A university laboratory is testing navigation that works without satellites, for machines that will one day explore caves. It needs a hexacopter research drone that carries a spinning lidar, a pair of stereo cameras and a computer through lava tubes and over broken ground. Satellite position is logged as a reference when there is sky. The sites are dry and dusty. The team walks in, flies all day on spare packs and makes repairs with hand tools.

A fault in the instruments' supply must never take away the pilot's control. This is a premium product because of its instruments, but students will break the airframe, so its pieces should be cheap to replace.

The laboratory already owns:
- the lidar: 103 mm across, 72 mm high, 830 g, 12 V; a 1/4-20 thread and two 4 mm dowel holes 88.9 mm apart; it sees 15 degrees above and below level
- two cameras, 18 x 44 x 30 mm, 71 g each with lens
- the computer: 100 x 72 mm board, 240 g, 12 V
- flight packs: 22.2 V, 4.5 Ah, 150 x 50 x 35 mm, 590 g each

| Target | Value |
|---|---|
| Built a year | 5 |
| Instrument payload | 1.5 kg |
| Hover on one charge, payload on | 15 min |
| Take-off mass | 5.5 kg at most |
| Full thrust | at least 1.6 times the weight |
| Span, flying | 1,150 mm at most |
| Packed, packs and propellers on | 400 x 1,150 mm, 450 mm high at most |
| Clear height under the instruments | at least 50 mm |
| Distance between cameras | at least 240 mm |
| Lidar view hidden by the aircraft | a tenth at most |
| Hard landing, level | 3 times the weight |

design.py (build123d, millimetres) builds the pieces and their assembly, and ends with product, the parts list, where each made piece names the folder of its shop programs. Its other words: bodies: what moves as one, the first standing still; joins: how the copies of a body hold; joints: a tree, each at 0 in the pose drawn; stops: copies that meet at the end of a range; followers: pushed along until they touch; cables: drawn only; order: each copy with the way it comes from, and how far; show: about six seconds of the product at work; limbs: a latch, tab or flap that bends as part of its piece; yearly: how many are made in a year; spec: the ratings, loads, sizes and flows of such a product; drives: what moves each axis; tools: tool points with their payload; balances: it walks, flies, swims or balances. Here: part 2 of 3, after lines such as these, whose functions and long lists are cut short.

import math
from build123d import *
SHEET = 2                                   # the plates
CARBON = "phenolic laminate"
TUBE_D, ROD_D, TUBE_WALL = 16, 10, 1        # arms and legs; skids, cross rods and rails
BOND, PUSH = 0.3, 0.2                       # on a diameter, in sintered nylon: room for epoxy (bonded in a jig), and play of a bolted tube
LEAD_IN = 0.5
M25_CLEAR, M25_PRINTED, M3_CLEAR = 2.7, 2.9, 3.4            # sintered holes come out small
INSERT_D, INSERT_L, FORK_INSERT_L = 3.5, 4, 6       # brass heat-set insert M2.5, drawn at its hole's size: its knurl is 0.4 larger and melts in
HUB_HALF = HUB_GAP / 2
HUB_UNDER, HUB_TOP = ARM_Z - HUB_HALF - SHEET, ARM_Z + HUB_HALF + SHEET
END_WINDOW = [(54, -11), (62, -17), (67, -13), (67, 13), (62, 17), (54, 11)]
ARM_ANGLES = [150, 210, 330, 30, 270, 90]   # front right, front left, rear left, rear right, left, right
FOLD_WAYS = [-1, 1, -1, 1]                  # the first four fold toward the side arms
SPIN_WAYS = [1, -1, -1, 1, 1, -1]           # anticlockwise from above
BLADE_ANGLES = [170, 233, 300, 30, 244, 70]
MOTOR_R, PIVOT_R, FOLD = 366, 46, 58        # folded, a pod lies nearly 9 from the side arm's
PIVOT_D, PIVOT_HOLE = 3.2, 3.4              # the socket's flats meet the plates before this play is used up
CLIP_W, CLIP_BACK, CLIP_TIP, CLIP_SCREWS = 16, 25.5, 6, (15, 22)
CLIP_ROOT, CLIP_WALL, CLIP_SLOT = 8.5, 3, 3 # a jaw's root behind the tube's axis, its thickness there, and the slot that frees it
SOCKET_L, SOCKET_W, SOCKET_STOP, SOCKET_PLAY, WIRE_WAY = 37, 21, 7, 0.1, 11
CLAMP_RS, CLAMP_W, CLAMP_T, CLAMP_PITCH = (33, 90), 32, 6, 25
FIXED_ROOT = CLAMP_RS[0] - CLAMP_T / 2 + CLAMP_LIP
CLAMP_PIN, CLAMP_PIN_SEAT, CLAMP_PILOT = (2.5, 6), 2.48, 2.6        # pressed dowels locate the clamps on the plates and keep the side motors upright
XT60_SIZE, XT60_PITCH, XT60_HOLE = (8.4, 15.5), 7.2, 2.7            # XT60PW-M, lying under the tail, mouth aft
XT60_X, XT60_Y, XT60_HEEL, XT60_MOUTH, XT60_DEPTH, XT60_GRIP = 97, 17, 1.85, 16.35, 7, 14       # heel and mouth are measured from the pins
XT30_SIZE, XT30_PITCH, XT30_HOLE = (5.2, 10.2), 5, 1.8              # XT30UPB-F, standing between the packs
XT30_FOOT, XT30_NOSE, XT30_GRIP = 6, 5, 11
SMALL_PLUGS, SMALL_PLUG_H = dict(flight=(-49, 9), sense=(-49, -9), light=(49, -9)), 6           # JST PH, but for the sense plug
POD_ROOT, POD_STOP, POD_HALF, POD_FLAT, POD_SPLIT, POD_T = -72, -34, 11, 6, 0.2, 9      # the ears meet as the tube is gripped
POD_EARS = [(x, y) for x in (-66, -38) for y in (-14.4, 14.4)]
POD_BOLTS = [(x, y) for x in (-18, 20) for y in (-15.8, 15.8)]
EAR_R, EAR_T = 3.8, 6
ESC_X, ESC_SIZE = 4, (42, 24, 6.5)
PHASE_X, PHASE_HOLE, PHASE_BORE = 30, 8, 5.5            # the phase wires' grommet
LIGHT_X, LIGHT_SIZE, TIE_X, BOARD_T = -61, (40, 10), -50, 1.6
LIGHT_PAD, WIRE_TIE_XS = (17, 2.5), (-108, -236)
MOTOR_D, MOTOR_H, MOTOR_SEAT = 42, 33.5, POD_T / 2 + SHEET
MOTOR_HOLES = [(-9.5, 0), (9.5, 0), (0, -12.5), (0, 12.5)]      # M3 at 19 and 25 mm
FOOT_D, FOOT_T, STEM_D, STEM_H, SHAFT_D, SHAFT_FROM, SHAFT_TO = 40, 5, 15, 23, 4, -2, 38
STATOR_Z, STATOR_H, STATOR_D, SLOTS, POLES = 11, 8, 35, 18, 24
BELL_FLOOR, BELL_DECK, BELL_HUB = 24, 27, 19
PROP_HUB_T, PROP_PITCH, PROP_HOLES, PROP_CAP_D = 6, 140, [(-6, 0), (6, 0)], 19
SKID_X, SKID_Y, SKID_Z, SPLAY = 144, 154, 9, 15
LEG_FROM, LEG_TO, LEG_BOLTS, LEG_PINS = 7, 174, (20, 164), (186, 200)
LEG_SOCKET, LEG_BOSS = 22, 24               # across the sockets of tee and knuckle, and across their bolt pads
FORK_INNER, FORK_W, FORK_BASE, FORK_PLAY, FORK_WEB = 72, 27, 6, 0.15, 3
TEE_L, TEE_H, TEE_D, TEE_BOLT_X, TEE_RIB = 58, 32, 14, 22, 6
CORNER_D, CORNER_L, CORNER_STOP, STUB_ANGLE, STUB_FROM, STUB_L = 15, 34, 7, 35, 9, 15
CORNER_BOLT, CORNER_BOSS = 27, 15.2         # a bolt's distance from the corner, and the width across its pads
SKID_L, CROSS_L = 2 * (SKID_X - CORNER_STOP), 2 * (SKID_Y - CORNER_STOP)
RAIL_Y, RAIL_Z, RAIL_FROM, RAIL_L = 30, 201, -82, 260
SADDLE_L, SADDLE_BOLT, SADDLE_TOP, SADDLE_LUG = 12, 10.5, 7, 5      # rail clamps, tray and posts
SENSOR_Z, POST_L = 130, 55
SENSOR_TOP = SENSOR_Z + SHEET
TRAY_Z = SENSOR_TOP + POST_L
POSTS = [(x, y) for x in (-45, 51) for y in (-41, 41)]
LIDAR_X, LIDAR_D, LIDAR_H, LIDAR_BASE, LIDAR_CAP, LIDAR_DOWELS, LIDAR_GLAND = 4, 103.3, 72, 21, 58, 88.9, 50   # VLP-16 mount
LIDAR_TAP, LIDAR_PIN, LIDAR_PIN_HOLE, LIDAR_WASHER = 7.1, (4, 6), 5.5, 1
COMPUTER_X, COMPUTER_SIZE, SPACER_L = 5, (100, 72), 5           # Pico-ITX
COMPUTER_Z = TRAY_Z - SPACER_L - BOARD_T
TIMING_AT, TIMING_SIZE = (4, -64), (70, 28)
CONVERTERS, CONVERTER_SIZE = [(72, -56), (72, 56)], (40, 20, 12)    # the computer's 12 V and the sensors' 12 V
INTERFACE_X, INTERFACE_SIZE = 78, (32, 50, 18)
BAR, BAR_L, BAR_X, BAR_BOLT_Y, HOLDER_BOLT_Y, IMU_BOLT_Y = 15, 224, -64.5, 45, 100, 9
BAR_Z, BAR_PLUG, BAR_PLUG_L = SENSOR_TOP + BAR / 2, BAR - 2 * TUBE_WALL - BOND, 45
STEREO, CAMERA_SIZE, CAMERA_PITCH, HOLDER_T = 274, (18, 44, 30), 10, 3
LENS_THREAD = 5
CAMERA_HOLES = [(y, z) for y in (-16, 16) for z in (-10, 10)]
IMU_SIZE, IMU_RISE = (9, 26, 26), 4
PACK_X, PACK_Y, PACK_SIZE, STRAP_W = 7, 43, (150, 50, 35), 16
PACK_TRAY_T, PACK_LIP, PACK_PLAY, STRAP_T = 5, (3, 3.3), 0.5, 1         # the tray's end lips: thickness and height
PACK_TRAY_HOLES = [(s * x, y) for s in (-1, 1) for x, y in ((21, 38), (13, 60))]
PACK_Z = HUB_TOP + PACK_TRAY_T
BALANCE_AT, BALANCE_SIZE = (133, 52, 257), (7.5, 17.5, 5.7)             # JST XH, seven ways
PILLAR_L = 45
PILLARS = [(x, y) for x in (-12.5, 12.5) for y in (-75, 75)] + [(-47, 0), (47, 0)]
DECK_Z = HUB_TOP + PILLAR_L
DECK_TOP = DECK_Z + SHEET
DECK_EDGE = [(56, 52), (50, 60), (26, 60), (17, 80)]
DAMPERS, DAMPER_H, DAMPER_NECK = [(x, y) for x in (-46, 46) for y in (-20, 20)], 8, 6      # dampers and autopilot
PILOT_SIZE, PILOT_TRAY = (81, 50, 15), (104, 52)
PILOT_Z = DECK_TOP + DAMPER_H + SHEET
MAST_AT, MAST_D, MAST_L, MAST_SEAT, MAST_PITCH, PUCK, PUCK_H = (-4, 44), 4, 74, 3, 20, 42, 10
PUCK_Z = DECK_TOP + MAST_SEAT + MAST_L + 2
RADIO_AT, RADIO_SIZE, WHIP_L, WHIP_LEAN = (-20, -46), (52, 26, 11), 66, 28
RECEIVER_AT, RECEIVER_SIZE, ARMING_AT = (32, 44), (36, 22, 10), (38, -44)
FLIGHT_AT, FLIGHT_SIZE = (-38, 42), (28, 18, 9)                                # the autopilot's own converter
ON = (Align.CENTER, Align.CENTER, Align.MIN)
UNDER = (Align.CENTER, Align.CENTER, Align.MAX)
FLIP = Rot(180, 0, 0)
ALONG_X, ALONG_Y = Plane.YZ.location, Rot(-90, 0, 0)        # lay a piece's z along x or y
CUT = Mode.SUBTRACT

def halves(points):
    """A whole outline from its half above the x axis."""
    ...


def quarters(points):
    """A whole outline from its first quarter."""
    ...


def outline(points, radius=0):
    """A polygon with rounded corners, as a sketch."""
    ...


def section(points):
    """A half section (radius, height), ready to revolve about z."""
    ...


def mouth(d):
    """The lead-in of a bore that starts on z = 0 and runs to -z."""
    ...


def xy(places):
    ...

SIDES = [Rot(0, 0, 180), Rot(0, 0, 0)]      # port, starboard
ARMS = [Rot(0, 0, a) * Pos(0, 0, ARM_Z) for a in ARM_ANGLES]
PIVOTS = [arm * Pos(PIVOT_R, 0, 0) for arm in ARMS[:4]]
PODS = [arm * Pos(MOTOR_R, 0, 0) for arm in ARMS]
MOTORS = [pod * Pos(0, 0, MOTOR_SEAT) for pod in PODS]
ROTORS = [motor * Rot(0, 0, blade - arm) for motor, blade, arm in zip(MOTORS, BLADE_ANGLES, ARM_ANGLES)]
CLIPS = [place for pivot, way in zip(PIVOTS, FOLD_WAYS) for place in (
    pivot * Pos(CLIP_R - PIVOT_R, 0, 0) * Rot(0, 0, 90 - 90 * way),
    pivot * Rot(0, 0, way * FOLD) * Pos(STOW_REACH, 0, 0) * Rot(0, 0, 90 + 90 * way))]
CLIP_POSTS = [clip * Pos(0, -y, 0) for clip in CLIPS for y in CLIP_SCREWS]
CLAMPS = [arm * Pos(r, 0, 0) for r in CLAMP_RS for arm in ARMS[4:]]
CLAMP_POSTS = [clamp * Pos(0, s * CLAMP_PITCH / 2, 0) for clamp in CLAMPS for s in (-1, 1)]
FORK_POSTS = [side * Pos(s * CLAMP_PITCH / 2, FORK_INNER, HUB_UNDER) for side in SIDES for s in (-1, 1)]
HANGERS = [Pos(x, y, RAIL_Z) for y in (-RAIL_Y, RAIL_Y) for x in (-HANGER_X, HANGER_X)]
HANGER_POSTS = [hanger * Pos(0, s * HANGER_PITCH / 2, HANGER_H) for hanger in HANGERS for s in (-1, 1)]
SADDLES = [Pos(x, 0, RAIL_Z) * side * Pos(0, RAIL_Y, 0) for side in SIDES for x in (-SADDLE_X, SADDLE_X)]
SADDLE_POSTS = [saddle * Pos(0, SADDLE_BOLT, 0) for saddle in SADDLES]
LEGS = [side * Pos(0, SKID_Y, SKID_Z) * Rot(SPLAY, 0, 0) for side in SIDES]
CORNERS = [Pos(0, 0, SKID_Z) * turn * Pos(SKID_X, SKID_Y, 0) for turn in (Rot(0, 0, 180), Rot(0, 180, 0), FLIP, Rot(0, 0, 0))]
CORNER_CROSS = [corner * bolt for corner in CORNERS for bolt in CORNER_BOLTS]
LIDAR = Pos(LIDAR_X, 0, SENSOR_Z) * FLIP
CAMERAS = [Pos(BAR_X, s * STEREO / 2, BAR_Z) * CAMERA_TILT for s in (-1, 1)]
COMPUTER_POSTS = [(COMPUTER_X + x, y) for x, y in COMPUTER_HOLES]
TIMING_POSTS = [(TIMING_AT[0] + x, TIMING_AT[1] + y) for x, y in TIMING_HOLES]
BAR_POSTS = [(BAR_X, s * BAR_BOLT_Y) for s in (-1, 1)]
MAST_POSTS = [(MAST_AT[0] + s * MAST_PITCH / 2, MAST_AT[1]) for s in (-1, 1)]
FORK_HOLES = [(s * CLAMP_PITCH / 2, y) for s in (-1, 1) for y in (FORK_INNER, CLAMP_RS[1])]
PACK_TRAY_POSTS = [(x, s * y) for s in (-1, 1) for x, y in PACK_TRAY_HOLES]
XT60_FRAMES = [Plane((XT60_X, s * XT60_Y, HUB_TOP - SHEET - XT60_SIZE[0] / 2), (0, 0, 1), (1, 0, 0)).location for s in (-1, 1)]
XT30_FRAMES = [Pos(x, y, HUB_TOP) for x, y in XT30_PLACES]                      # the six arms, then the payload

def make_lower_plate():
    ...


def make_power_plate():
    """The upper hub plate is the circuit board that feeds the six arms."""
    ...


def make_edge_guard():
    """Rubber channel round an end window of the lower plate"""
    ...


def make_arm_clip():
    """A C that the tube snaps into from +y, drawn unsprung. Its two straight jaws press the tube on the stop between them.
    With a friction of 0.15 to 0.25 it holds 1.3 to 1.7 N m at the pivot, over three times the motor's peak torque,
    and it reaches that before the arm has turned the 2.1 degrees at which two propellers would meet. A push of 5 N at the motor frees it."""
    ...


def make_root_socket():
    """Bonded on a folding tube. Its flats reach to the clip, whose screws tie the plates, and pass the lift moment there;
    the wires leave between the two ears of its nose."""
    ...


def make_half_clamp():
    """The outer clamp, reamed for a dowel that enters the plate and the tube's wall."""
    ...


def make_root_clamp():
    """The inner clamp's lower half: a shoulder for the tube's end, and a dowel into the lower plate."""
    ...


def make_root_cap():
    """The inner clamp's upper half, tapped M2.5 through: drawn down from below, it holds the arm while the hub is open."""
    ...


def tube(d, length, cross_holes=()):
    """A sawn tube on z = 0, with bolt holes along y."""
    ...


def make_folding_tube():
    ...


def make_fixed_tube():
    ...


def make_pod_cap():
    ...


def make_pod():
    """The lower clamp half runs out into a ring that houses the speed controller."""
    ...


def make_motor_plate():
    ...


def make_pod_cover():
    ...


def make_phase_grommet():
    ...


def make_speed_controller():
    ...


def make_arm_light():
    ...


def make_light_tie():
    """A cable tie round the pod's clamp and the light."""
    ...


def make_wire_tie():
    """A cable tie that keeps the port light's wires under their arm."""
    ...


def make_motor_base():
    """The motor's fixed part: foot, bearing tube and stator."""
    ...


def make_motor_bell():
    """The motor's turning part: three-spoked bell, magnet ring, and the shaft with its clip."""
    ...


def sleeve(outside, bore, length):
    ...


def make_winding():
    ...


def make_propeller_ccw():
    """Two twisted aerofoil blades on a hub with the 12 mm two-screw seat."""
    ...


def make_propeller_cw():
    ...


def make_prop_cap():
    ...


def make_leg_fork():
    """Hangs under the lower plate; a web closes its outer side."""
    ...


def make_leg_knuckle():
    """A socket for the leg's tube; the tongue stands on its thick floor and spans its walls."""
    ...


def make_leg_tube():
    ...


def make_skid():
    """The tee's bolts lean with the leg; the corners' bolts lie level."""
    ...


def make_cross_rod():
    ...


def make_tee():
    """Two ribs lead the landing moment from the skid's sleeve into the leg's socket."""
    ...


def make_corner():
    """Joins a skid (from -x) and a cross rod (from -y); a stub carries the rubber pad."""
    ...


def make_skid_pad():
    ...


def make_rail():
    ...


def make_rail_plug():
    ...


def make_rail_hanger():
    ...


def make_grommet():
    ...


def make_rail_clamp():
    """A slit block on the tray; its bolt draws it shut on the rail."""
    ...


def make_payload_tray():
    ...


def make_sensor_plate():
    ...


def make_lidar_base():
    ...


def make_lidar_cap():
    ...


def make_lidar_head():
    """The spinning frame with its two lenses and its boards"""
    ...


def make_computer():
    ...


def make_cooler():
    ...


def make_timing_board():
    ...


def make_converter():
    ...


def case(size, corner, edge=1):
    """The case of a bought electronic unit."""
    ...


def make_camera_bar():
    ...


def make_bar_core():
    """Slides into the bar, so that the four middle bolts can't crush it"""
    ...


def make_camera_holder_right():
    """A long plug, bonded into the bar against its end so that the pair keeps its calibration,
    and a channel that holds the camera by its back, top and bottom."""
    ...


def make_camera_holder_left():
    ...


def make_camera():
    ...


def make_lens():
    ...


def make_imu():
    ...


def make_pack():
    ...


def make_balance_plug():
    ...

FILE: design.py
def make_pack_tray_right():
    """A pack lies between its two lips, which set the balance and take a knock. The strap runs in a groove under it,
    and every hub screw that it spans has a window"""
    (length, width, _), (lip_t, lip_h) = PACK_SIZE, PACK_LIP
    room = length + 2 * PACK_PLAY
    with BuildPart() as part:
        with BuildSketch():
            with Locations((PACK_X, PACK_Y)):
                RectangleRounded(room + 2 * lip_t, width - 1, 3)
            for s in (-1, 1):
                near, far = s * 28, PACK_X + s * (length / 2 - 8)
                with Locations(((near + far) / 2, PACK_Y + 2)):
                    RectangleRounded(abs(far - near), width - 20, 5, mode=CUT)
            with Locations(*[(x, y - 3) for x, y in xy(PIVOTS) if y > 0]):
                SlotCenterToCenter(6, 7.5, rotation=90, mode=CUT)
            with Locations((0, CLAMP_RS[0])):
                SlotCenterToCenter(CLAMP_PITCH, 6.5, mode=CUT)
        extrude(amount=PACK_TRAY_T)
        with Locations((PACK_X, PACK_Y, PACK_TRAY_T)), GridLocations(room + lip_t, 0, 2, 1):
            Box(lip_t, width - 10, lip_h, align=ON)
        chamfer(part.edges().group_by(Axis.Z)[-1], LEAD_IN)
        with Locations((0, PACK_Y, 0)):
            Box(STRAP_W + 1, width, STRAP_T + 0.5, align=ON, mode=CUT)
        with Locations(*[Pos(x, y) * FLIP for x, y in PACK_TRAY_HOLES]):
            Hole(INSERT_D / 2, INSERT_L + 0.2)              # blind, so that no metal meets the pack
    return part.part


def make_pack_tray_left():
    with BuildPart() as part:
        add(make_pack_tray_right())
        mirror(about=Plane.XZ, mode=Mode.REPLACE)
    return part.part


def make_pack_strap():
    """It stays threaded under its tray. Its tail doubles back through a buckle on the pack's outer side and ends in a tab,
    so that it is pulled tight and opened between the two pillars, with the deck on."""
    near, far, top, low = PACK_Y - PACK_SIZE[1] / 2, PACK_Y + PACK_SIZE[1] / 2, PACK_Z + PACK_SIZE[2], HUB_TOP + STRAP_T + 0.5
    loop, face = [(near, low), (far, low), (far, top), (near, top)], far + STRAP_T
    tail = [(face - 0.5, top - 4), (face + STRAP_T, top - 4), (face + STRAP_T, low + 6), (face + 10.5, low + 2), (face + 10, low + 1), (face - 0.5, low + 5.5)]
    with BuildPart() as part:
        with BuildSketch(Plane.YZ):
            add(outline(loop))
            offset(amount=STRAP_T)
            add(outline(tail))
            add(outline(loop), mode=CUT)
        extrude(amount=STRAP_W / 2, both=True)
        with BuildSketch(Plane.XZ.offset(-far - 0.5)):
            with Locations((0, top - 4)):
                RectangleRounded(STRAP_W + 4, 8, 2.5)
                RectangleRounded(STRAP_W + 0.4, 4, 1, mode=CUT)
        extrude(amount=-2.5)
    return part.part


def keyed(size, less=0):
    """The section of an XT plug, less a wall: chamfered at +y, the minus end."""
    t, w = size[0] / 2 - less, size[1] / 2 - less
    return outline([(-t, -w), (t, -w), (t, w - 0.6 * t), (0.4 * t, w), (-0.4 * t, w), (-t, w - 0.6 * t)])


def make_pack_socket():
    """Lies on the board with its +x side; two soldered pins take the pull."""
    t, w = XT60_SIZE[0] / 2, XT60_SIZE[1] / 2
    with BuildPart() as part:
        extrude(Plane.YZ * outline([(w, XT60_MOUTH), (w, 4 - XT60_HEEL), (w - 4, -XT60_HEEL), (4 - w, -XT60_HEEL), (-w, 4 - XT60_HEEL), (-w, XT60_MOUTH)]), t, both=True)
        extrude(Plane.XY.offset(XT60_MOUTH) * keyed(XT60_SIZE, 1), -XT60_DEPTH, mode=CUT)
        with Locations(*[Pos(t, s * XT60_PITCH / 2, 0) * ALONG_X for s in (-1, 1)]):
            Cylinder(XT60_HOLE / 2 - 0.1, SHEET + 1, align=ON)
    return part.part


def make_pack_plug():
    with BuildPart() as part:
        extrude(keyed(XT60_SIZE), XT60_GRIP)
        extrude(keyed(XT60_SIZE, 0.98), -XT60_DEPTH)
        with Locations((0, 0, XT60_GRIP / 2)), GridLocations(XT60_SIZE[0], 0, 2, 1):
            Box(1, 8, XT60_GRIP - 5, mode=CUT)              # finger hollows
    return part.part


def make_feed_socket():
    with BuildPart() as part:
        extrude(keyed(XT30_SIZE), XT30_FOOT)
        extrude(keyed(XT30_SIZE, 0.8), XT30_FOOT + XT30_NOSE)
        with GridLocations(0, XT30_PITCH, 1, 2):
            Cylinder(XT30_HOLE / 2 - 0.1, SHEET + 1, align=UNDER)
    return part.part


def make_feed_plug():
    with BuildPart() as part:
        extrude(keyed(XT30_SIZE), XT30_GRIP)
        extrude(keyed(XT30_SIZE, 0.82), XT30_NOSE, mode=CUT)
    return part.part


def make_deck():
    with BuildPart() as part:
        with BuildSketch():
            add(outline(quarters(DECK_EDGE), 3))
            RectangleRounded(64, 36, 8, mode=CUT)
        extrude(amount=SHEET)
        with Locations(*PILLARS):
            Hole(M3_CLEAR / 2)
        with Locations(*DAMPERS):
            Hole(DAMPER_NECK / 2)
        with Locations(*MAST_POSTS):
            Hole(M25_CLEAR / 2)
    return part.part


def make_pilot_tray():
    with BuildPart() as part:
        with BuildSketch():
            RectangleRounded(*PILOT_TRAY, 6)
            RectangleRounded(50, 22, 6, mode=CUT)
        extrude(amount=SHEET)
        with Locations(*PILLARS[-2:]):
            Hole(3)                                         # the deck's middle screws come out through these
        with Locations(*DAMPERS):
            Hole(DAMPER_NECK / 2)
    return part.part


def make_damper():
    neck, h = DAMPER_NECK / 2, DAMPER_H / 2
    with BuildPart() as part:
        revolve(section(halves([(5.5, 1.2), (4.2, h), (neck, h), (neck, h + SHEET), (4.2, h + SHEET), (3.5, h + SHEET + 1.5),
                                (1.8, h + SHEET + 1.5), (1.8, h - 1), (4, 1)])), Axis.Z)
    return part.part


def make_autopilot():
    length, width, high = PILOT_SIZE
    with BuildPart() as part:
        extrude(outline(quarters([(length / 2, width / 2 - 3), (length / 2 - 12, width / 2), (12, width / 2 - 2)]), 3), high)
        chamfer(part.edges().group_by(Axis.Z)[-1], 1.5)
        with Locations((0, 0, high)), GridLocations(14, 22, 4, 2):
            Box(5, 11, 2, align=UNDER, mode=CUT)            # sockets
    return part.part


def make_mast_foot():
    with BuildPart() as part:
        with BuildSketch():
            SlotCenterToCenter(MAST_PITCH, 12)
        extrude(amount=MAST_SEAT)
        with Locations((0, 0, MAST_SEAT)):
            Cone(5.5, 4, 14, align=ON)
        with Locations((0, 0, MAST_SEAT + 14)):
            Hole((MAST_D + BOND) / 2, 14)
            add(mouth(MAST_D + BOND), mode=CUT)
        with GridLocations(MAST_PITCH, 0, 2, 1):
            Hole(M25_PRINTED / 2)
    return part.part


def make_mast():
    return tube(MAST_D, MAST_L)


def make_mast_head():
    with BuildPart() as part:
        revolve(section([(0, 0), (15, 0), (15, -1.6), (5, -3), (4, -11), (0, -11)]), Axis.Z)
        with Locations(Pos(0, 0, -11) * FLIP):
            Hole((MAST_D + BOND) / 2, 9)
            add(mouth(MAST_D + BOND), mode=CUT)
    return part.part


def make_whip():
    """A knuckled antenna; its SMA nut starts on x = 0."""
    with BuildPart() as part:
        with Locations(ALONG_X):
            Cylinder(4.2, 10, align=UNDER)
        with Locations((-11, 0, 0)):
            Sphere(5.2)
        with Locations(Pos(-11, 0, 0) * Rot(0, -WHIP_LEAN, 0)):
            Cone(4.3, 3, WHIP_L, align=ON)
        fillet(part.edges().filter_by(GeomType.CIRCLE).sort_by(Axis.Z)[-1], 2)
    return part.part


def make_arming_switch():
    with BuildPart() as part:
        Box(12, 12, 7, align=ON)
        Cylinder(3.5, 11, align=ON)
    return part.part


# ---------------------------------------------------------------- standard parts
def screw(d, length, head, key):
    """head: its outline (radius, height) from the bearing face to the top."""
    top, tip = head[-1][1], 0.12 * d
    with BuildPart() as part:
        revolve(section([(0, -length), (d / 2 - tip, -length), (d / 2, tip - length), (d / 2, 0), *head, (0, top)]), Axis.Z)
        with BuildSketch(Plane.XY.offset(top)):
            RegularPolygon(key / 2, 6, major_radius=False)
        extrude(amount=-0.55 * top, mode=CUT)
    return part.part


def cap_screw(d, length):
    r, key = {2.5: (2.25, 2), 3: (2.75, 2.5), 6.35: (4.75, 4.76)}[d]
    return screw(d, length, [(r, 0), (r, 0.9 * d), (r - 0.08 * d, d)], key)


def button_screw(d, length):
    r, high, key = {2.5: (2.35, 1.4, 1.5), 3: (2.85, 1.65, 2)}[d]
    return screw(d, length, [(r, 0), (r, 0.15 * high), (0.91 * r, 0.4 * high), (0.7 * r, 0.76 * high), (0.45 * r, high)], key)


PIVOT_SHOULDER, PIVOT_THREAD = SHEET + SOCKET_PLAY + 0.1, 3.7


def make_pivot_screw():
    s = PIVOT_SHOULDER
    return screw(2.5, PIVOT_THREAD, [(PIVOT_D / 2, 0), (PIVOT_D / 2, s), (2.75, s), (2.75, s + 1), (2.3, s + 1.5)], 1.5)


def lock_nut(d):
    flats, body, high = {2.5: (5, 2, 2.75), 3: (5.5, 2.4, 4)}[d]
    with BuildPart() as part:
        with BuildSketch():
            RegularPolygon(flats / 2, 6, major_radius=False)
        extrude(amount=body)
        with Locations((0, 0, body)):
            Cone(0.47 * flats, 0.4 * flats, high - body, align=ON)
        Hole(d / 2)
    return part.part


def make_insert(length):
    with BuildPart() as part:
        Cylinder(INSERT_D / 2, length, align=UNDER)
        Hole(1.25)
    return part.part


def dowel_pin(d, length):
    with BuildPart() as part:
        Cylinder(d / 2, length, align=ON)
        chamfer(part.edges().filter_by(GeomType.CIRCLE), d / 10)
    return part.part


STANDOFF_THREAD = 10


def standoff(length):
    with BuildPart() as part:
        with BuildSketch():
            RegularPolygon(2.75, 6, major_radius=False)
        extrude(amount=length)
        with Locations(FLIP, Pos(0, 0, length)):
            Hole(1.5, STANDOFF_THREAD)
    return part.part


# ---------------------------------------------------------------- assembly
def copies(piece, frames, *spots):
    """The piece at each of the spots, in each of the frames."""
    return [frame * spot * piece for frame in frames for spot in spots or [Pos()]]


def up(z, points=((0, 0),)):
    return [Pos(x, y, z) for x, y in points]


def down(z, points=((0, 0),)):
    return [Pos(x, y, z) * FLIP for x, y in points]


def level(frames):
    """The frames, brought down to the floor."""
    return [Pos(0, 0, -f.position.Z) * f for f in frames]


JAW = POD_SPLIT / 2 + EAR_T
PACKS = halves([(PACK_X, -PACK_Y)])
SOCKET_TOP = HUB_HALF - SOCKET_PLAY
BALANCE_PLUGS = [Pos(x, y, BALANCE_AT[2]) for x, y in halves([BALANCE_AT[:2]])[::-1]]
WHIP_AT = (RADIO_AT[0] - RADIO_SIZE[0] / 2, RADIO_AT[1], DECK_TOP + RADIO_SIZE[2] / 2)
IMU_X = BAR_X - BAR / 2 - IMU_SIZE[0] / 2
HOLDER_POSTS = [(BAR_X, s * HOLDER_BOLT_Y) for s in (-1, 1)]
IMU_POSTS = [Pos(BAR_X, s * IMU_BOLT_Y, BAR_Z) * Rot(0, -90, 0) for s in (-1, 1)]
LEG_CROSS = [leg * Pos(0, 0, w) * ALONG_Y for leg in LEGS for w in LEG_BOLTS]
SKID_CROSS = [leg * Pos(s * TEE_BOLT_X, 0, 0) * ALONG_Y for leg in LEGS for s in (-1, 1)]
HINGE_CROSS = [leg * Pos(0, 0, w) * ALONG_X for leg in LEGS for w in LEG_PINS]

if __name__ == "__main__":
    pod, pod_cap, socket, clip, light = make_pod(), make_pod_cap(), make_root_socket(), make_arm_clip(), make_arm_light()
    insert, nut, nut_m3, spacer = make_insert(INSERT_L), lock_nut(2.5), lock_nut(3), sleeve(5, M25_CLEAR, SPACER_L)
    short_button, m25x8, m3_button, m25x20, dowel = button_screw(2.5, 6), button_screw(2.5, 8), button_screw(3, 8), cap_screw(2.5, 20), dowel_pin(*CLAMP_PIN)
    light_spot = Pos(LIGHT_X, 0, -POD_HALF) * FLIP
    assembly = Compound(children=[
        Pos(0, 0, HUB_UNDER) * make_lower_plate(),  # Lower plate-1
        *copies(make_edge_guard(), SIDES, *up(HUB_UNDER)),  # Edge guard
        Pos(0, 0, HUB_TOP - SHEET) * make_power_plate(),  # Power plate-1
        *copies(clip, CLIPS[:4]),  # Arm clip red
        *copies(clip, CLIPS[4:]),  # Arm clip black
        *copies(insert, CLIP_POSTS, *down(-HUB_HALF), *up(HUB_HALF)),  # Clip insert
        *copies(short_button, CLIP_POSTS, *down(-HUB_HALF - SHEET), *up(HUB_HALF + SHEET)),  # Clip screw
        *copies(make_root_clamp(), CLAMPS[:2], FLIP * ALONG_X),  # Root clamp
        *copies(dowel, CLAMPS[:2], *up(-HUB_HALF - SHEET)),  # Root dowel
        *copies(make_root_cap(), CLAMPS[:2], ALONG_X),  # Root cap
        *copies(button_screw(2.5, 20), CLAMP_POSTS[:4], *down(-HUB_HALF - SHEET)),  # Root screw
        *copies(short_button, CLAMP_POSTS[:4], *up(HUB_HALF + SHEET)),  # Root cap screw
        *copies(make_half_clamp(), CLAMPS[2:], FLIP * ALONG_X, ALONG_X),  # Half clamp
        *copies(dowel, CLAMPS[2:], *down(TUBE_WALL - TUBE_D / 2), *up(TUBE_D / 2 - TUBE_WALL)),  # Clamp dowel
        *copies(cap_screw(2.5, 35), CLAMP_POSTS[4:], *up(HUB_HALF + SHEET)),  # Clamp screw
        *copies(socket, PIVOTS[:2]),  # Root socket red
        *copies(socket, PIVOTS[2:]),  # Root socket black
        *copies(insert, PIVOTS, *down(-SOCKET_TOP), *up(SOCKET_TOP)),  # Pivot insert
        *copies(make_pivot_screw(), PIVOTS, *down(-SOCKET_TOP), *up(SOCKET_TOP)),  # Pivot screw
        *copies(make_folding_tube(), PIVOTS, Pos(SOCKET_STOP, 0, 0) * ALONG_X),  # Folding tube
        *copies(make_fixed_tube(), ARMS[4:], Pos(FIXED_ROOT, 0, 0) * ALONG_X),  # Fixed tube
        *copies(pod, PODS[:2]),  # Pod red
        *copies(pod, PODS[2:]),  # Pod black
        *copies(pod_cap, PODS[:2]),  # Pod cap red
        *copies(pod_cap, PODS[2:]),  # Pod cap black
        *copies(button_screw(3, 20), PODS, *up(JAW, POD_EARS)),  # Pod screw
        *copies(nut_m3, PODS, *down(-JAW, POD_EARS)),  # Pod nut
        *copies(make_motor_plate(), PODS, *up(POD_T / 2)),  # Motor plate
        *copies(make_phase_grommet(), PODS, Pos(PHASE_X, 0, MOTOR_SEAT - SHEET / 2)),  # Phase grommet
        *copies(make_pod_cover(), PODS, *up(-MOTOR_SEAT)),  # Pod cover
        *copies(m25x20, PODS, *up(MOTOR_SEAT, POD_BOLTS)),  # Plate bolt
        *copies(nut, PODS, *down(-MOTOR_SEAT, POD_BOLTS)),  # Plate nut
        *copies(make_speed_controller(), PODS, Pos(ESC_X, 0, -POD_T / 2)),  # Speed controller
        *copies(light, [PODS[k] for k in (1, 2, 4)], light_spot),  # Arm light red
        *copies(light, [PODS[k] for k in (0, 3, 5)], light_spot),  # Arm light green
        *copies(make_light_tie(), PODS, Pos(TIE_X, 0, 0)),  # Light tie
        *copies(make_wire_tie(), [PODS[4] * Pos(x, 0, 0) for x in WIRE_TIE_XS]),  # Wire tie
        *copies(make_motor_base(), MOTORS),  # Motor base
        *copies(button_screw(3, 6), MOTORS, *down(-SHEET, MOTOR_HOLES)),  # Motor screw
        *copies(make_winding(), MOTORS, *up(STATOR_Z)),  # Winding
        *copies(make_motor_bell(), ROTORS),  # Motor bell
        *copies(make_propeller_ccw(), [r for r, way in zip(ROTORS, SPIN_WAYS) if way > 0], *up(MOTOR_H)),  # Propeller CCW
        *copies(make_propeller_cw(), [r for r, way in zip(ROTORS, SPIN_WAYS) if way < 0], *up(MOTOR_H)),  # Propeller CW
        *copies(make_prop_cap(), ROTORS, *up(MOTOR_H + PROP_HUB_T)),  # Propeller cap
        *copies(button_screw(3, 14), ROTORS, *up(MOTOR_H + PROP_HUB_T + SHEET, PROP_HOLES)),  # Propeller screw
        *copies(make_leg_fork(), SIDES, *up(HUB_UNDER)),  # Leg fork
        *copies(make_insert(FORK_INSERT_L), SIDES, *up(HUB_UNDER, FORK_HOLES)),  # Fork insert
        *copies(m25x8, FORK_POSTS, *up(SHEET)),  # Fork screw
        *copies(make_leg_knuckle(), LEGS),  # Leg knuckle
        *copies(cap_screw(3, 35), HINGE_CROSS, *up(FORK_W / 2)),  # Hinge bolt
        *copies(nut_m3, HINGE_CROSS, *down(-FORK_W / 2)),  # Hinge nut
        *copies(make_leg_tube(), LEGS, *up(LEG_FROM)),  # Leg tube
        *copies(cap_screw(2.5, 30), LEG_CROSS, *up(LEG_BOSS / 2)),  # Leg bolt
        *copies(nut, LEG_CROSS, *down(-LEG_BOSS / 2)),  # Leg nut
        *copies(make_tee(), LEGS),  # Tee
        *copies(make_skid(), LEGS, Pos(-SKID_L / 2, 0, 0) * Rot(0, 90, 0)),  # Skid
        *copies(m25x20, SKID_CROSS, *up(TEE_D / 2 + 0.5)),  # Skid bolt
        *copies(nut, SKID_CROSS, *down(-TEE_D / 2 - 0.5)),  # Skid nut
        *copies(make_corner(), CORNERS),  # Corner fitting
        *copies(m25x20, CORNER_CROSS, *up(CORNER_BOSS / 2)),  # Corner bolt
        *copies(nut, CORNER_CROSS, *down(-CORNER_BOSS / 2)),  # Corner nut
        *copies(make_cross_rod(), [Pos(s * SKID_X, -CROSS_L / 2, SKID_Z) for s in (-1, 1)], ALONG_Y * Rot(0, 0, 90)),  # Cross rod
        *copies(make_skid_pad(), CORNERS, Rot(0, 0, STUB_ANGLE) * Pos(STUB_FROM, 0, 0) * ALONG_X),  # Skid pad
        *copies(make_rail_hanger(), HANGERS, ALONG_X),  # Rail hanger
        *copies(short_button, HANGER_POSTS, *up(SHEET)),  # Hanger screw
        *copies(make_grommet(), HANGERS, ALONG_X),  # Grommet
        *copies(make_rail(), [Pos(RAIL_FROM, s * RAIL_Y, RAIL_Z) for s in (-1, 1)], ALONG_X),  # Rail
        *copies(make_rail_plug(), [Pos(RAIL_FROM, s * RAIL_Y, RAIL_Z) * ALONG_X for s in (-1, 1)], *down(0), *up(RAIL_L)),  # Rail plug
        *copies(make_rail_clamp(), SADDLES),  # Rail clamp
        *copies(cap_screw(3, 25), level(SADDLE_POSTS), *down(TRAY_Z)),  # Rail bolt
        *copies(nut_m3, SADDLE_POSTS, *up(SADDLE_LUG)),  # Rail nut
        Pos(0, 0, TRAY_Z) * make_payload_tray(),  # Payload tray-1
        *copies(standoff(POST_L), up(SENSOR_TOP, POSTS)),  # Post
        *copies(m3_button, up(TRAY_Z + SHEET, POSTS) + down(SENSOR_Z, POSTS)),  # Post screw
        Pos(COMPUTER_X, 0, COMPUTER_Z) * make_computer(),  # Computer-1
        Pos(COMPUTER_X, 0, COMPUTER_Z - 2) * make_cooler(),  # Cooler-1
        *copies(spacer, up(TRAY_Z - SPACER_L, COMPUTER_POSTS) + up(SENSOR_TOP, TIMING_POSTS)),  # Board spacer
        *copies(cap_screw(2.5, 16), up(TRAY_Z + SHEET, COMPUTER_POSTS) + up(SENSOR_TOP + SPACER_L + BOARD_T, TIMING_POSTS)),  # Board screw
        *copies(nut, down(COMPUTER_Z, COMPUTER_POSTS) + down(SENSOR_Z, TIMING_POSTS)),  # Board nut
        Pos(0, 0, SENSOR_Z) * make_sensor_plate(),  # Sensor plate-1
        LIDAR * make_lidar_base(),  # Lidar base-1
        LIDAR * Pos(0, 0, LIDAR_BASE) * sleeve(LIDAR_D - 2.5, LIDAR_D - 7, LIDAR_CAP - LIDAR_BASE),  # Lidar window-1
        LIDAR * make_lidar_cap(),  # Lidar cap-1
        LIDAR * make_lidar_head(),  # Lidar head-1
        Pos(LIDAR_X, 0, SENSOR_TOP) * sleeve(16, 6.6, LIDAR_WASHER),  # Lidar washer-1
        Pos(LIDAR_X, 0, SENSOR_TOP + LIDAR_WASHER) * cap_screw(6.35, 9.5),  # Lidar screw-1
        *copies(dowel_pin(*LIDAR_PIN), up(SENSOR_TOP - LIDAR_PIN[1], [(LIDAR_X, s * LIDAR_DOWELS / 2) for s in (-1, 1)])),  # Lidar dowel
        Pos(INTERFACE_X, 0, SENSOR_TOP) * case(INTERFACE_SIZE, 3),  # Lidar interface-1
        Pos(*TIMING_AT, SENSOR_TOP + SPACER_L) * make_timing_board(),  # Timing board-1
        *copies(make_converter(), up(SENSOR_TOP, CONVERTERS)),  # Converter 12 V
        Pos(BAR_X, 0, BAR_Z) * make_camera_bar(),  # Camera bar-1
        Pos(BAR_X, 0, BAR_Z) * make_bar_core(),  # Bar core-1
        *copies(cap_screw(2.5, 25), up(SENSOR_TOP + BAR, BAR_POSTS)),  # Bar bolt
        *copies(m25x20, up(SENSOR_TOP + BAR, HOLDER_POSTS)),  # Holder bolt
        *copies(nut, down(SENSOR_Z, BAR_POSTS) + down(SENSOR_TOP, HOLDER_POSTS)),  # Bar nut
        Pos(BAR_X, 0, BAR_Z) * make_camera_holder_left(),  # Camera holder left-1
        Pos(BAR_X, 0, BAR_Z) * make_camera_holder_right(),  # Camera holder right-1
        *copies(make_camera(), CAMERAS),  # Camera
        *copies(make_lens(), CAMERAS, Pos(-CAMERA_SIZE[0] / 2 - 3, 0, 0) * Rot(0, -90, 0)),  # Lens
        *copies(m25x8, CAMERAS, *[Pos(CAMERA_SIZE[0] / 2 + HOLDER_T, y, z) * ALONG_X for y, z in CAMERA_HOLES]),  # Camera screw
        Pos(IMU_X, 0, BAR_Z + IMU_RISE) * make_imu(),  # Inertial unit-1
        *copies(button_screw(2.5, 30), IMU_POSTS, *up(BAR / 2 + IMU_SIZE[0])),  # Inertial unit bolt
        *copies(nut, IMU_POSTS, *down(-BAR / 2)),  # Inertial unit nut
        Pos(0, 0, HUB_TOP) * make_pack_tray_left(),  # Pack tray left-1
        Pos(0, 0, HUB_TOP) * make_pack_tray_right(),  # Pack tray right-1
        *copies(insert, down(HUB_TOP, PACK_TRAY_POSTS)),  # Tray insert
        *copies(button_screw(2.5, 5), down(HUB_TOP - SHEET, PACK_TRAY_POSTS)),  # Tray screw
        *copies(make_pack(), up(PACK_Z, PACKS)),  # Battery pack
        *copies(make_balance_plug(), BALANCE_PLUGS),  # Balance plug
        *copies(make_pack_strap(), SIDES),  # Pack strap
        *copies(make_pack_socket(), XT60_FRAMES),  # Pack socket
        *copies(make_pack_plug(), XT60_FRAMES, *up(XT60_MOUTH)),  # Pack plug
        *copies(make_feed_socket(), XT30_FRAMES),  # Feed socket
        *copies(make_feed_plug(), XT30_FRAMES, *up(XT30_FOOT)),  # Feed plug
        *copies(standoff(PILLAR_L), up(HUB_TOP, PILLARS)),  # Deck pillar
        *copies(m3_button, down(HUB_TOP - SHEET, PILLARS) + up(DECK_TOP, PILLARS)),  # Pillar screw
        Pos(0, 0, DECK_Z) * make_deck(),  # Deck-1
        *copies(make_damper(), up(DECK_TOP + DAMPER_H / 2, DAMPERS)),  # Damper
        Pos(0, 0, PILOT_Z - SHEET) * make_pilot_tray(),  # Autopilot tray-1
        Pos(0, 0, PILOT_Z) * make_autopilot(),  # Autopilot-1

        Pos(*MAST_AT, DECK_TOP) * make_mast_foot(),  # Mast foot-1
        *copies(button_screw(2.5, 10), down(DECK_Z, MAST_POSTS)),  # Mast screw
        *copies(nut, up(DECK_TOP + MAST_SEAT, MAST_POSTS)),  # Mast nut
        Pos(*MAST_AT, DECK_TOP + MAST_SEAT) * make_mast(),  # Mast-1
        Pos(*MAST_AT, PUCK_Z) * make_mast_head(),  # Mast head-1
        Pos(*MAST_AT, PUCK_Z) * case((PUCK, PUCK, PUCK_H), 12, 4),  # Satellite puck-1
        Pos(*RADIO_AT, DECK_TOP) * case(RADIO_SIZE, 3),  # Data radio-1
        Pos(*WHIP_AT) * make_whip(),  # Whip antenna-1
        Pos(*RECEIVER_AT, DECK_TOP) * case(RECEIVER_SIZE, 2),  # Receiver-1
        Pos(*FLIGHT_AT, DECK_TOP) * case(FLIGHT_SIZE, 2),  # Converter 5 V-1
        Pos(*ARMING_AT, DECK_TOP) * make_arming_switch(),  # Arming switch-1
    ])


# ---------------------------------------------------------------- pieces
def made(folder, material, finish):
    return {"folder": folder, "material": material, "finish": finish}


def unit(name, finish, material, grams, **more):
    return {"bought": name, "finish": finish, "material": material, "grams": grams, **more}


def thread(d, pitch, start, end, male=False):
    return {"male": male, "d": d, "pitch": pitch, "from": list(start), "to": list(end)}


def standoff_threads(length):
    return [thread(3, 0.5, (0, 0, 0), (0, 0, STANDOFF_THREAD)), thread(3, 0.5, (0, 0, length), (0, 0, length - STANDOFF_THREAD))]


RED, BLACK, PALE, BLUE, WEAVE = "#b8242c plastic", "black plastic", "#cfc6bb plastic", "#1e8fd0 plastic", "#26282b plastic"
ANODISED = "black anodised"
LIDAR_NAME = "16-channel spinning lidar 12 V 8 W, IP67, with its own motor and encoder"
MOTOR_NAME = "brushless outrunner motor 3508, 380 rpm/V, 22.2 V 16 A, balanced, with leads"
PACK_NAME = "lithium polymer pack 6S 22.2 V 4.5 Ah 25C with balance lead"
COMPUTER_NAME = "Pico-ITX computer 12 V 25 W with storage, heat sink and fan"
# Nuts have nylon inserts (the M2.5 ones are sold as DIN 985, up to 3.8 high), and every bolt stands two pitches out of its nut.
# Every screw in a tapped hole or an insert takes threadlocker. Screws that bear on nylon are tightened to 0.15 N m.
STANDARD = {
    "ISO7380 M2.5x5": ["Tray screw"], "ISO7380 M2.5x6": ["Clip screw", "Root cap screw", "Hanger screw"],
    "ISO7380 M2.5x8": ["Camera screw", "Fork screw"], "ISO7380 M2.5x10": ["Mast screw"], "ISO7380 M2.5x20": ["Root screw"],
    "ISO7380 M2.5x30": ["Inertial unit bolt"], "ISO7380 M3x6": ["Motor screw"],
    "ISO7380 M3x8": ["Post screw", "Pillar screw"], "ISO7380 M3x14": ["Propeller screw"], "ISO7380 M3x20": ["Pod screw"],
    "ISO4762 M2.5x16": ["Board screw"], "ISO4762 M2.5x20": ["Plate bolt", "Skid bolt", "Corner bolt", "Holder bolt"], "ISO4762 M2.5x25": ["Bar bolt"],
    "ISO4762 M2.5x30": ["Leg bolt"], "ISO4762 M2.5x35": ["Clamp screw"], "ISO4762 M3x25": ["Rail bolt"], "ISO4762 M3x35": ["Hinge bolt"],
    "ISO10511 M2.5": ["Plate nut", "Leg nut", "Skid nut", "Corner nut", "Board nut", "Bar nut", "Inertial unit nut", "Mast nut"],
    "ISO10511 M3": ["Pod nut", "Hinge nut", "Rail nut"],
    "INSERT M2.5x4": ["Clip insert", "Pivot insert", "Tray insert"], "INSERT M2.5x6": ["Fork insert"],
    "ISO2338 4x6": ["Lidar dowel"], "ISO2338 2.5x6": ["Clamp dowel", "Root dowel"]}

PIECES = {
    "Lower plate": made("lower_plate", CARBON, WEAVE),
    "Power plate": made("power_plate", "FR4", BLACK),
    "Arm clip red": made("arm_clip", "PA12", RED), "Arm clip black": made("arm_clip", "PA12", BLACK),
    "Root socket red": made("root_socket", "PA12", RED), "Root socket black": made("root_socket", "PA12", BLACK),
    "Root clamp": made("root_clamp", "aluminium 6061-T6", "anodised aluminium"), "Root cap": made("root_cap", "aluminium 6061-T6", "anodised aluminium"),
    "Half clamp": made("half_clamp", "aluminium 6061-T6", "anodised aluminium"),
    "Folding tube": made("folding_tube", "carbon fibre", WEAVE), "Fixed tube": made("fixed_tube", "carbon fibre", WEAVE),
    "Pod red": made("pod", "PA12", RED), "Pod black": made("pod", "PA12", BLACK),
    "Pod cap red": made("pod_cap", "PA12", RED), "Pod cap black": made("pod_cap", "PA12", BLACK),
    "Motor plate": made("motor_plate", CARBON, WEAVE), "Pod cover": made("pod_cover", CARBON, WEAVE),
    "Arm light red": made("arm_light_red", "FR4", "#ff5a48 plastic"), "Arm light green": made("arm_light_green", "FR4", "#7fe8a0 plastic"),
    "Propeller cap": made("propeller_cap", "aluminium 5052-H32", ANODISED),
    "Leg fork": made("leg_fork", "PA12", RED), "Leg knuckle": made("leg_knuckle", "PA12", RED),
    "Leg tube": made("leg_tube", CARBON, WEAVE), "Skid": made("skid", CARBON, WEAVE), "Cross rod": made("cross_rod", CARBON, WEAVE),
    "Tee": made("tee", "PA12", BLACK), "Corner fitting": made("corner_fitting", "PA12", PALE),
    "Rail hanger": made("rail_hanger", "aluminium 6061-T6", "gold anodised"), "Rail": made("rail", CARBON, WEAVE),
    "Rail clamp": made("rail_clamp", "PA12", BLACK),
    "Payload tray": made("payload_tray", CARBON, WEAVE), "Sensor plate": made("sensor_plate", CARBON, WEAVE),
    "Timing board": made("timing_board", "FR4", "green plastic"),
    "Camera bar": made("camera_bar", "aluminium 6063-T6", ANODISED), "Bar core": made("bar_core", "PA12", BLACK),
    "Camera holder left": made("camera_holder_left", "PA12", BLUE), "Camera holder right": made("camera_holder_right", "PA12", BLUE),
    "Pack tray left": made("pack_tray_left", "PA12", BLACK), "Pack tray right": made("pack_tray_right", "PA12", BLACK),
    "Deck": made("deck", CARBON, WEAVE), "Autopilot tray": made("autopilot_tray", CARBON, WEAVE),
    "Mast foot": made("mast_foot", "PA12", BLACK), "Mast": made("mast", CARBON, WEAVE), "Mast head": made("mast_head", "PA12", BLACK),
    **{piece: {"bought": name} for name, pieces in STANDARD.items() for piece in pieces},
    "Pivot screw": unit(f"shoulder screw M2.5, shoulder {PIVOT_D:g} x {PIVOT_SHOULDER:g}", "blackened steel", "steel", 0.5,
                        threads=[thread(2.5, 0.45, (0, 0, 0), (0, 0, -PIVOT_THREAD), True)]),
    "Motor base": unit(MOTOR_NAME, ANODISED, "aluminium", 42, threads=[thread(3, 0.5, (x, y, 0), (x, y, FOOT_T)) for x, y in MOTOR_HOLES]),
    "Winding": unit(MOTOR_NAME, "copper", "copper", 13),
    "Motor bell": unit(MOTOR_NAME, ANODISED, "aluminium", 42, threads=[thread(3, 0.5, (x, y, MOTOR_H), (x, y, BELL_FLOOR)) for x, y in PROP_HOLES]),
    "Propeller CCW": unit("carbon propeller 14 x 5.5, anticlockwise", WEAVE, "carbon fibre", 17),
    "Propeller CW": unit("carbon propeller 14 x 5.5, clockwise", WEAVE, "carbon fibre", 17),
    "Speed controller": unit("brushless speed controller 22.2 V 30 A with heat spreader, sleeved", BLACK, "FR4", 24),
    "Light tie": unit("cable tie 2.5 x 140", BLACK, "PA6", 0.3, flexible=True),
    "Wire tie": unit("cable tie 2.5 x 100", BLACK, "PA6", 0.3, flexible=True),
    "Skid pad": unit("ribbed rubber end cap for 10 mm tube", "black rubber", "rubber", 3),
    "Grommet": unit("rubber grommet 10 x 14 x 5", "black rubber", "rubber", 1.2),
    "Phase grommet": unit("rubber grommet 5.5 x 8 x 2", "black rubber", "rubber", 0.2),
    "Rail plug": unit("rubber plug for 10 x 8 tube", "black rubber", "rubber", 0.5),
    "Damper": unit("silicone ball damper 11 x 8", "#3d7fc0 rubber", "silicone", 0.7),
    "Post": unit("hexagon standoff M3 x 55, female both ends", "aluminium", "aluminium", 3.5, threads=standoff_threads(POST_L)),
    "Deck pillar": unit("hexagon standoff M3 x 45, female both ends", "brass", "brass", 8.5, threads=standoff_threads(PILLAR_L)),
    "Board spacer": unit("nylon spacer 2.7 x 5 x 5", "white plastic", "PA6", 0.1),
    "Computer": unit(COMPUTER_NAME, "#1d3a2a plastic", "FR4", 130), "Cooler": unit(COMPUTER_NAME, "black paint", "aluminium", 110),
    "Lidar base": unit(LIDAR_NAME, "#b4aea2 paint", "aluminium", 340, threads=[thread(6.35, 1.27, (0, 0, 0), (0, 0, LIDAR_TAP))]),
    "Lidar window": unit(LIDAR_NAME, "#10222e plastic", "PC", 40),
    "Lidar cap": unit(LIDAR_NAME, "#b4aea2 paint", "aluminium", 110),
    "Lidar head": unit(LIDAR_NAME, "#30343a paint", "aluminium", 340),
    "Lidar screw": unit("socket cap screw 1/4-20 x 3/8", "stainless steel", "stainless steel", 5,
                        threads=[thread(6.35, 1.27, (0, 0, 0), (0, 0, -9.5), True)]),
    "Lidar washer": unit("flat washer 1/4 inch, 16 x 1", "stainless steel", "stainless steel", 1.3),
    "Lidar interface": unit("lidar interface box 12 V with fuse, Ethernet and pulse input", "#4b4e55 plastic", "ABS", 35),
    "Converter 12 V": unit("step-down converter 22.2 V to 12 V 4 A", "#33529c plastic", "FR4", 22),
    "Converter 5 V": unit("flight controller's step-down converter 22.2 V to 5 V 3 A, cased", BLACK, "ABS", 10),
    "Camera": unit("global-shutter USB camera 5 V 2 W", "#3a3733 paint", "aluminium", 55, threads=[
        thread(12, 0.5, (-CAMERA_SIZE[0] / 2 - 3, 0, 0), (LENS_THREAD - CAMERA_SIZE[0] / 2 - 1, 0, 0))] + [
        thread(2.5, 0.45, (CAMERA_SIZE[0] / 2, y, z), (CAMERA_SIZE[0] / 2 - 6, y, z)) for y, z in CAMERA_HOLES]),
    "Lens": unit("wide-angle lens 3.5 mm, S-mount", "black paint", "aluminium", 16, threads=[thread(12, 0.5, (0, 0, 0), (0, 0, -LENS_THREAD), True)]),
    "Inertial unit": unit("inertial measurement unit 5 V 0.2 W in a rugged case", "#b8352f paint", "aluminium", 15),
    "Battery pack": unit(PACK_NAME, "#c3c8dc plastic", "lithium polymer", 590), "Balance plug": unit(PACK_NAME, "white plastic", "PA6", 0.5),
    "Edge guard": unit("rubber edge channel for 2 mm sheet, cut to length", "black rubber", "rubber", 0.7),
    "Pack strap": unit("hook-and-loop strap 16 x 220 with buckle", "#ddd6c8 fabric", "fabric", 4, flexible=True),
    "Pack socket": unit("XT60PW-M board socket 60 A, lying", "#e2a51e plastic", "PA6", 4),
    "Pack plug": unit("XT60 plug 60 A", "#e2a51e plastic", "PA6", 4),
    "Feed socket": unit("XT30UPB-F board socket 30 A", "#e2a51e plastic", "PA6", 1),
    "Feed plug": unit("XT30U-M plug 30 A", "#e2a51e plastic", "PA6", 1),
    "Autopilot": unit("autopilot 5 V 2 W with gyros, barometer and six motor outputs", "#2a2a2e plastic", "ABS", 38),
    "Satellite puck": unit("satellite receiver with compass 5 V 0.3 W", "#34343a plastic", "ABS", 17),
    "Data radio": unit("telemetry radio 915 MHz 5 V 0.5 W with whip antenna", "#38383a plastic", "ABS", 15),
    "Whip antenna": unit("telemetry radio 915 MHz 5 V 0.5 W with whip antenna", BLACK, "TPE", 8),
    "Receiver": unit("pilot's radio receiver 5 V 0.3 W", "#d8d8d8 plastic", "ABS", 10),
    "Arming switch": unit("arming push switch 3.3 V with lamp", "#c8402f plastic", "ABS", 3),
}


# ---------------------------------------------------------------- names of the copies
def share(piece, k, count=1):
    """The k-th lot of count copies."""
    return [f"{piece}-{k * count + n + 1}" for n in range(count)]


def all_of(piece, count):
    return share(piece, 0, count)


def one(piece, k=0):
    return f"{piece}-{k + 1}"


def coloured(piece, k, reds=2):
    """The front arms' pieces are red, the others black."""
    return one(piece + " red", k) if k < reds else one(piece + " black", k - reds)


ARM_TUBES = all_of("Folding tube", 4) + all_of("Fixed tube", 2)
LIGHTS = [f"Arm light {name}" for name in ("green-1", "red-1", "red-2", "green-2", "red-3", "green-3")]
PROPELLERS = [one("Propeller CCW" if way > 0 else "Propeller CW", SPIN_WAYS[:k].count(way)) for k, way in enumerate(SPIN_WAYS)]
CLIP_NAMES = [coloured("Arm clip", n, 4) for n in range(8)]
ARM_BODIES = [f"arm {k + 1}" for k in range(4)] + ["frame", "frame"]
HOLDERS = ["Camera holder left-1", "Camera holder right-1"]
PACK_TRAYS = ["Pack tray left-1", "Pack tray right-1"]
TAPED = ["Lidar interface-1", *all_of("Converter 12 V", 2)]
ON_DECK = ["Receiver-1", "Arming switch-1", "Converter 5 V-1"]
FEEDS = len(XT30_FRAMES)


def rotor_copies(k):
    return [one("Motor bell", k), one("Propeller cap", k), PROPELLERS[k], *share("Propeller screw", k, 2)]


def arm_copies(k):
    singles = ("Motor plate", "Phase grommet", "Pod cover", "Speed controller", "Light tie", "Motor base", "Winding")
    return [ARM_TUBES[k], LIGHTS[k], *(coloured(p, k) for p in ("Root socket", "Pod", "Pod cap")), *(one(p, k) for p in singles),
            *(c for p in ("Pivot insert", "Pivot screw") for c in share(p, k, 2)),
            *(c for p in ("Pod screw", "Pod nut", "Plate bolt", "Plate nut", "Motor screw") for c in share(p, k, 4))]


# ---------------------------------------------------------------- joins
def joined(how, piece, *others):
    return [[other, piece, how] for other in others]


# Controllers, lights, converters, radios, autopilot and puck sit on insulating foam tape, and peel off
JOINS = []
for k in range(6):
    JOINS += joined("glue", one("Pod cover", k), one("Speed controller", k))
    JOINS += joined("glue", coloured("Pod", k), LIGHTS[k]) + joined("tie", coloured("Pod", k), one("Light tie", k))
for k in range(4):
    JOINS += joined("glue", coloured("Root socket", k), ARM_TUBES[k]) + joined("press", coloured("Root socket", k), *share("Pivot insert", k, 2))
    JOINS += joined("press", one("Corner fitting", k), one("Skid pad", k))
    JOINS += joined("clamp", one("Rail", k // 2), one("Rail clamp", k)) + joined("press", one("Rail", k // 2), one("Grommet", k), one("Rail plug", k))
    JOINS += joined("snap", one("Damper", k), "Deck-1", "Autopilot tray-1") + joined("press", one("Half clamp", k), one("Clamp dowel", k))
for n, name in enumerate(CLIP_NAMES):
    JOINS += joined("press", name, *share("Clip insert", n, 4))
for k in range(2):
    JOINS += joined("press", one("Leg fork", k), *share("Fork insert", k, 4))
    JOINS += joined("press", one("Root clamp", k), one("Root dowel", k)) + joined("press", PACK_TRAYS[k], *share("Tray insert", k, 4))
    JOINS += joined("glue", "Lower plate-1", one("Edge guard", k)) + joined("glue", "Camera bar-1", HOLDERS[k])
    JOINS += joined("solder", "Power plate-1", one("Pack socket", k)) + joined("press", one("Pack socket", k), one("Pack plug", k))
    JOINS += joined("tie", one("Pack strap", k), one("Battery pack", k), PACK_TRAYS[k])
for k in range(FEEDS):
    JOINS += joined("solder", "Power plate-1", one("Feed socket", k)) + joined("press", one("Feed socket", k), one("Feed plug", k))
JOINS += joined("tie", "Fixed tube-1", *all_of("Wire tie", 2))
JOINS += joined("glue", "Sensor plate-1", *all_of("Lidar dowel", 2), *TAPED)
JOINS += joined("glue", "Deck-1", "Data radio-1", *ON_DECK) + joined("glue", "Autopilot tray-1", "Autopilot-1")
JOINS += joined("glue", "Mast-1", "Mast foot-1", "Mast head-1") + joined("glue", "Mast head-1", "Satellite puck-1")


# ---------------------------------------------------------------- joints
def spot(frame, x=0, y=0, z=0):
    return [round(v, 3) for v in (frame * Pos(x, y, z)).position]


def heading(frame, x=0, y=0, z=0):
    return [round(v, 4) for v in ((frame * Pos(x, y, z)).position - frame.position).normalized()]


def stowed(k):
    """The turn that lays rotor k's blades along its arm."""
    return SPIN_WAYS[k] * ((ARM_ANGLES[k] - BLADE_ANGLES[k] + 90) % 180 - 90)


SIDE_OF = [5, 4, 4, 5]                      # the side arm that each folding arm comes to lie beside
JOINTS = [{"name": f"fold {k + 1}", "type": "hinge", "on": "frame", "moves": ARM_BODIES[k], "at": spot(PIVOTS[k]), "axis": [0, 0, FOLD_WAYS[k]],
           "range": [0, FOLD], "holds_by": [f"clip {2 * k + 1} upper jaw", ARM_TUBES[k]],
           "after": {f"rotor {n + 1}": stowed(n) for n in (k, SIDE_OF[k])}} for k in range(4)]
JOINTS += [{"name": f"rotor {k + 1}", "type": "hinge", "on": ARM_BODIES[k], "moves": f"rotor {k + 1}", "at": spot(MOTORS[k], z=STEM_H / 2),
            "axis": [0, 0, SPIN_WAYS[k]]} for k in range(6)]
JOINTS += [{"name": "lidar", "type": "hinge", "on": "frame", "moves": "lidar head", "at": spot(LIDAR, z=30), "axis": [0, 0, -1]}]
JAW_FROM, JAW_UNDER = CLIP_SLOT / 2 - CLIP_ROOT, TUBE_D / 2 - CLIP_SLOT / 2
JAWS = [{"name": f"clip {n + 1} {'upper' if s > 0 else 'lower'} jaw", "of": name, "range": [0, 4.3],
         "box": [[-CLIP_W, JAW_FROM, min(JAW_UNDER * s, HUB_HALF * s)], [CLIP_W, CLIP_ROOT, max(JAW_UNDER * s, HUB_HALF * s)]],
         "at": spot(CLIPS[n], 0, JAW_FROM, (TUBE_D + CLIP_WALL) / 2 * s), "axis": heading(CLIPS[n], x=s)} for n, name in enumerate(CLIP_NAMES) for s in (1, -1)]


# ---------------------------------------------------------------- cables
X, Y, Z = Vector(1, 0, 0), Vector(0, 1, 0), Vector(0, 0, 1)
PLUS, MINUS, SIGNAL = "#c4271e rubber", "black rubber", "#e6e2d8 rubber"
FEED_TOP, FEED_BEND = HUB_TOP + XT30_FOOT + XT30_GRIP, 7.5      # where a lead leaves its XT30 plug, and the radius of its arch
SMALL_TOP, LANE_Z = HUB_TOP + SMALL_PLUG_H, DECK_Z - 9          # where a lead leaves a JST plug; the signal leads run aft over the arches
WINDOW_X = (END_WINDOW[0][0] + END_WINDOW[2][0]) / 2


def run(points, start=None, end=None, body="frame", frame=Pos()):
    """Points along a cable in a frame, each with the way that the cable runs there; a fourth item gives that way."""
    places, out = [Vector(p[:3]) for p in points], []
    for n, p in enumerate(places):
        way = sum(((b - a).normalized() for a, b in zip(places[max(n - 1, 0):n + 1], places[max(n - 1, 0) + 1:n + 2])), Vector())
        way = start if n == 0 and start else end if n == len(places) - 1 and end else Vector(points[n][3]) if len(points[n]) > 3 else way
        out.append([body, spot(frame, *p), heading(frame, *way)])
    return out


def cable(d, finish, *runs):
    return {"d": d, "finish": finish, "through": [point for part in runs for point in part]}


def pair(d, points, start, end, apart):
    """A red and a black wire side by side."""
    return [cable(d, finish, run(points, start, end, frame=Pos(apart * s))) for finish, s in ((PLUS, 0.5), (MINUS, -0.5))]


def feed_arch(pin):
    """Up through the power plate's nearest opening, and over into an XT30 plug."""
    (x, y), way = pin, math.copysign(1, pin[0])
    rise = x - 2 * way * FEED_BEND
    return [(rise, y - math.copysign(1, y), HUB_TOP - SHEET / 2, Z), (rise, y, FEED_TOP, Z), (x - way * FEED_BEND, y, FEED_TOP + FEED_BEND, way * X), (x, y, FEED_TOP, -Z)]
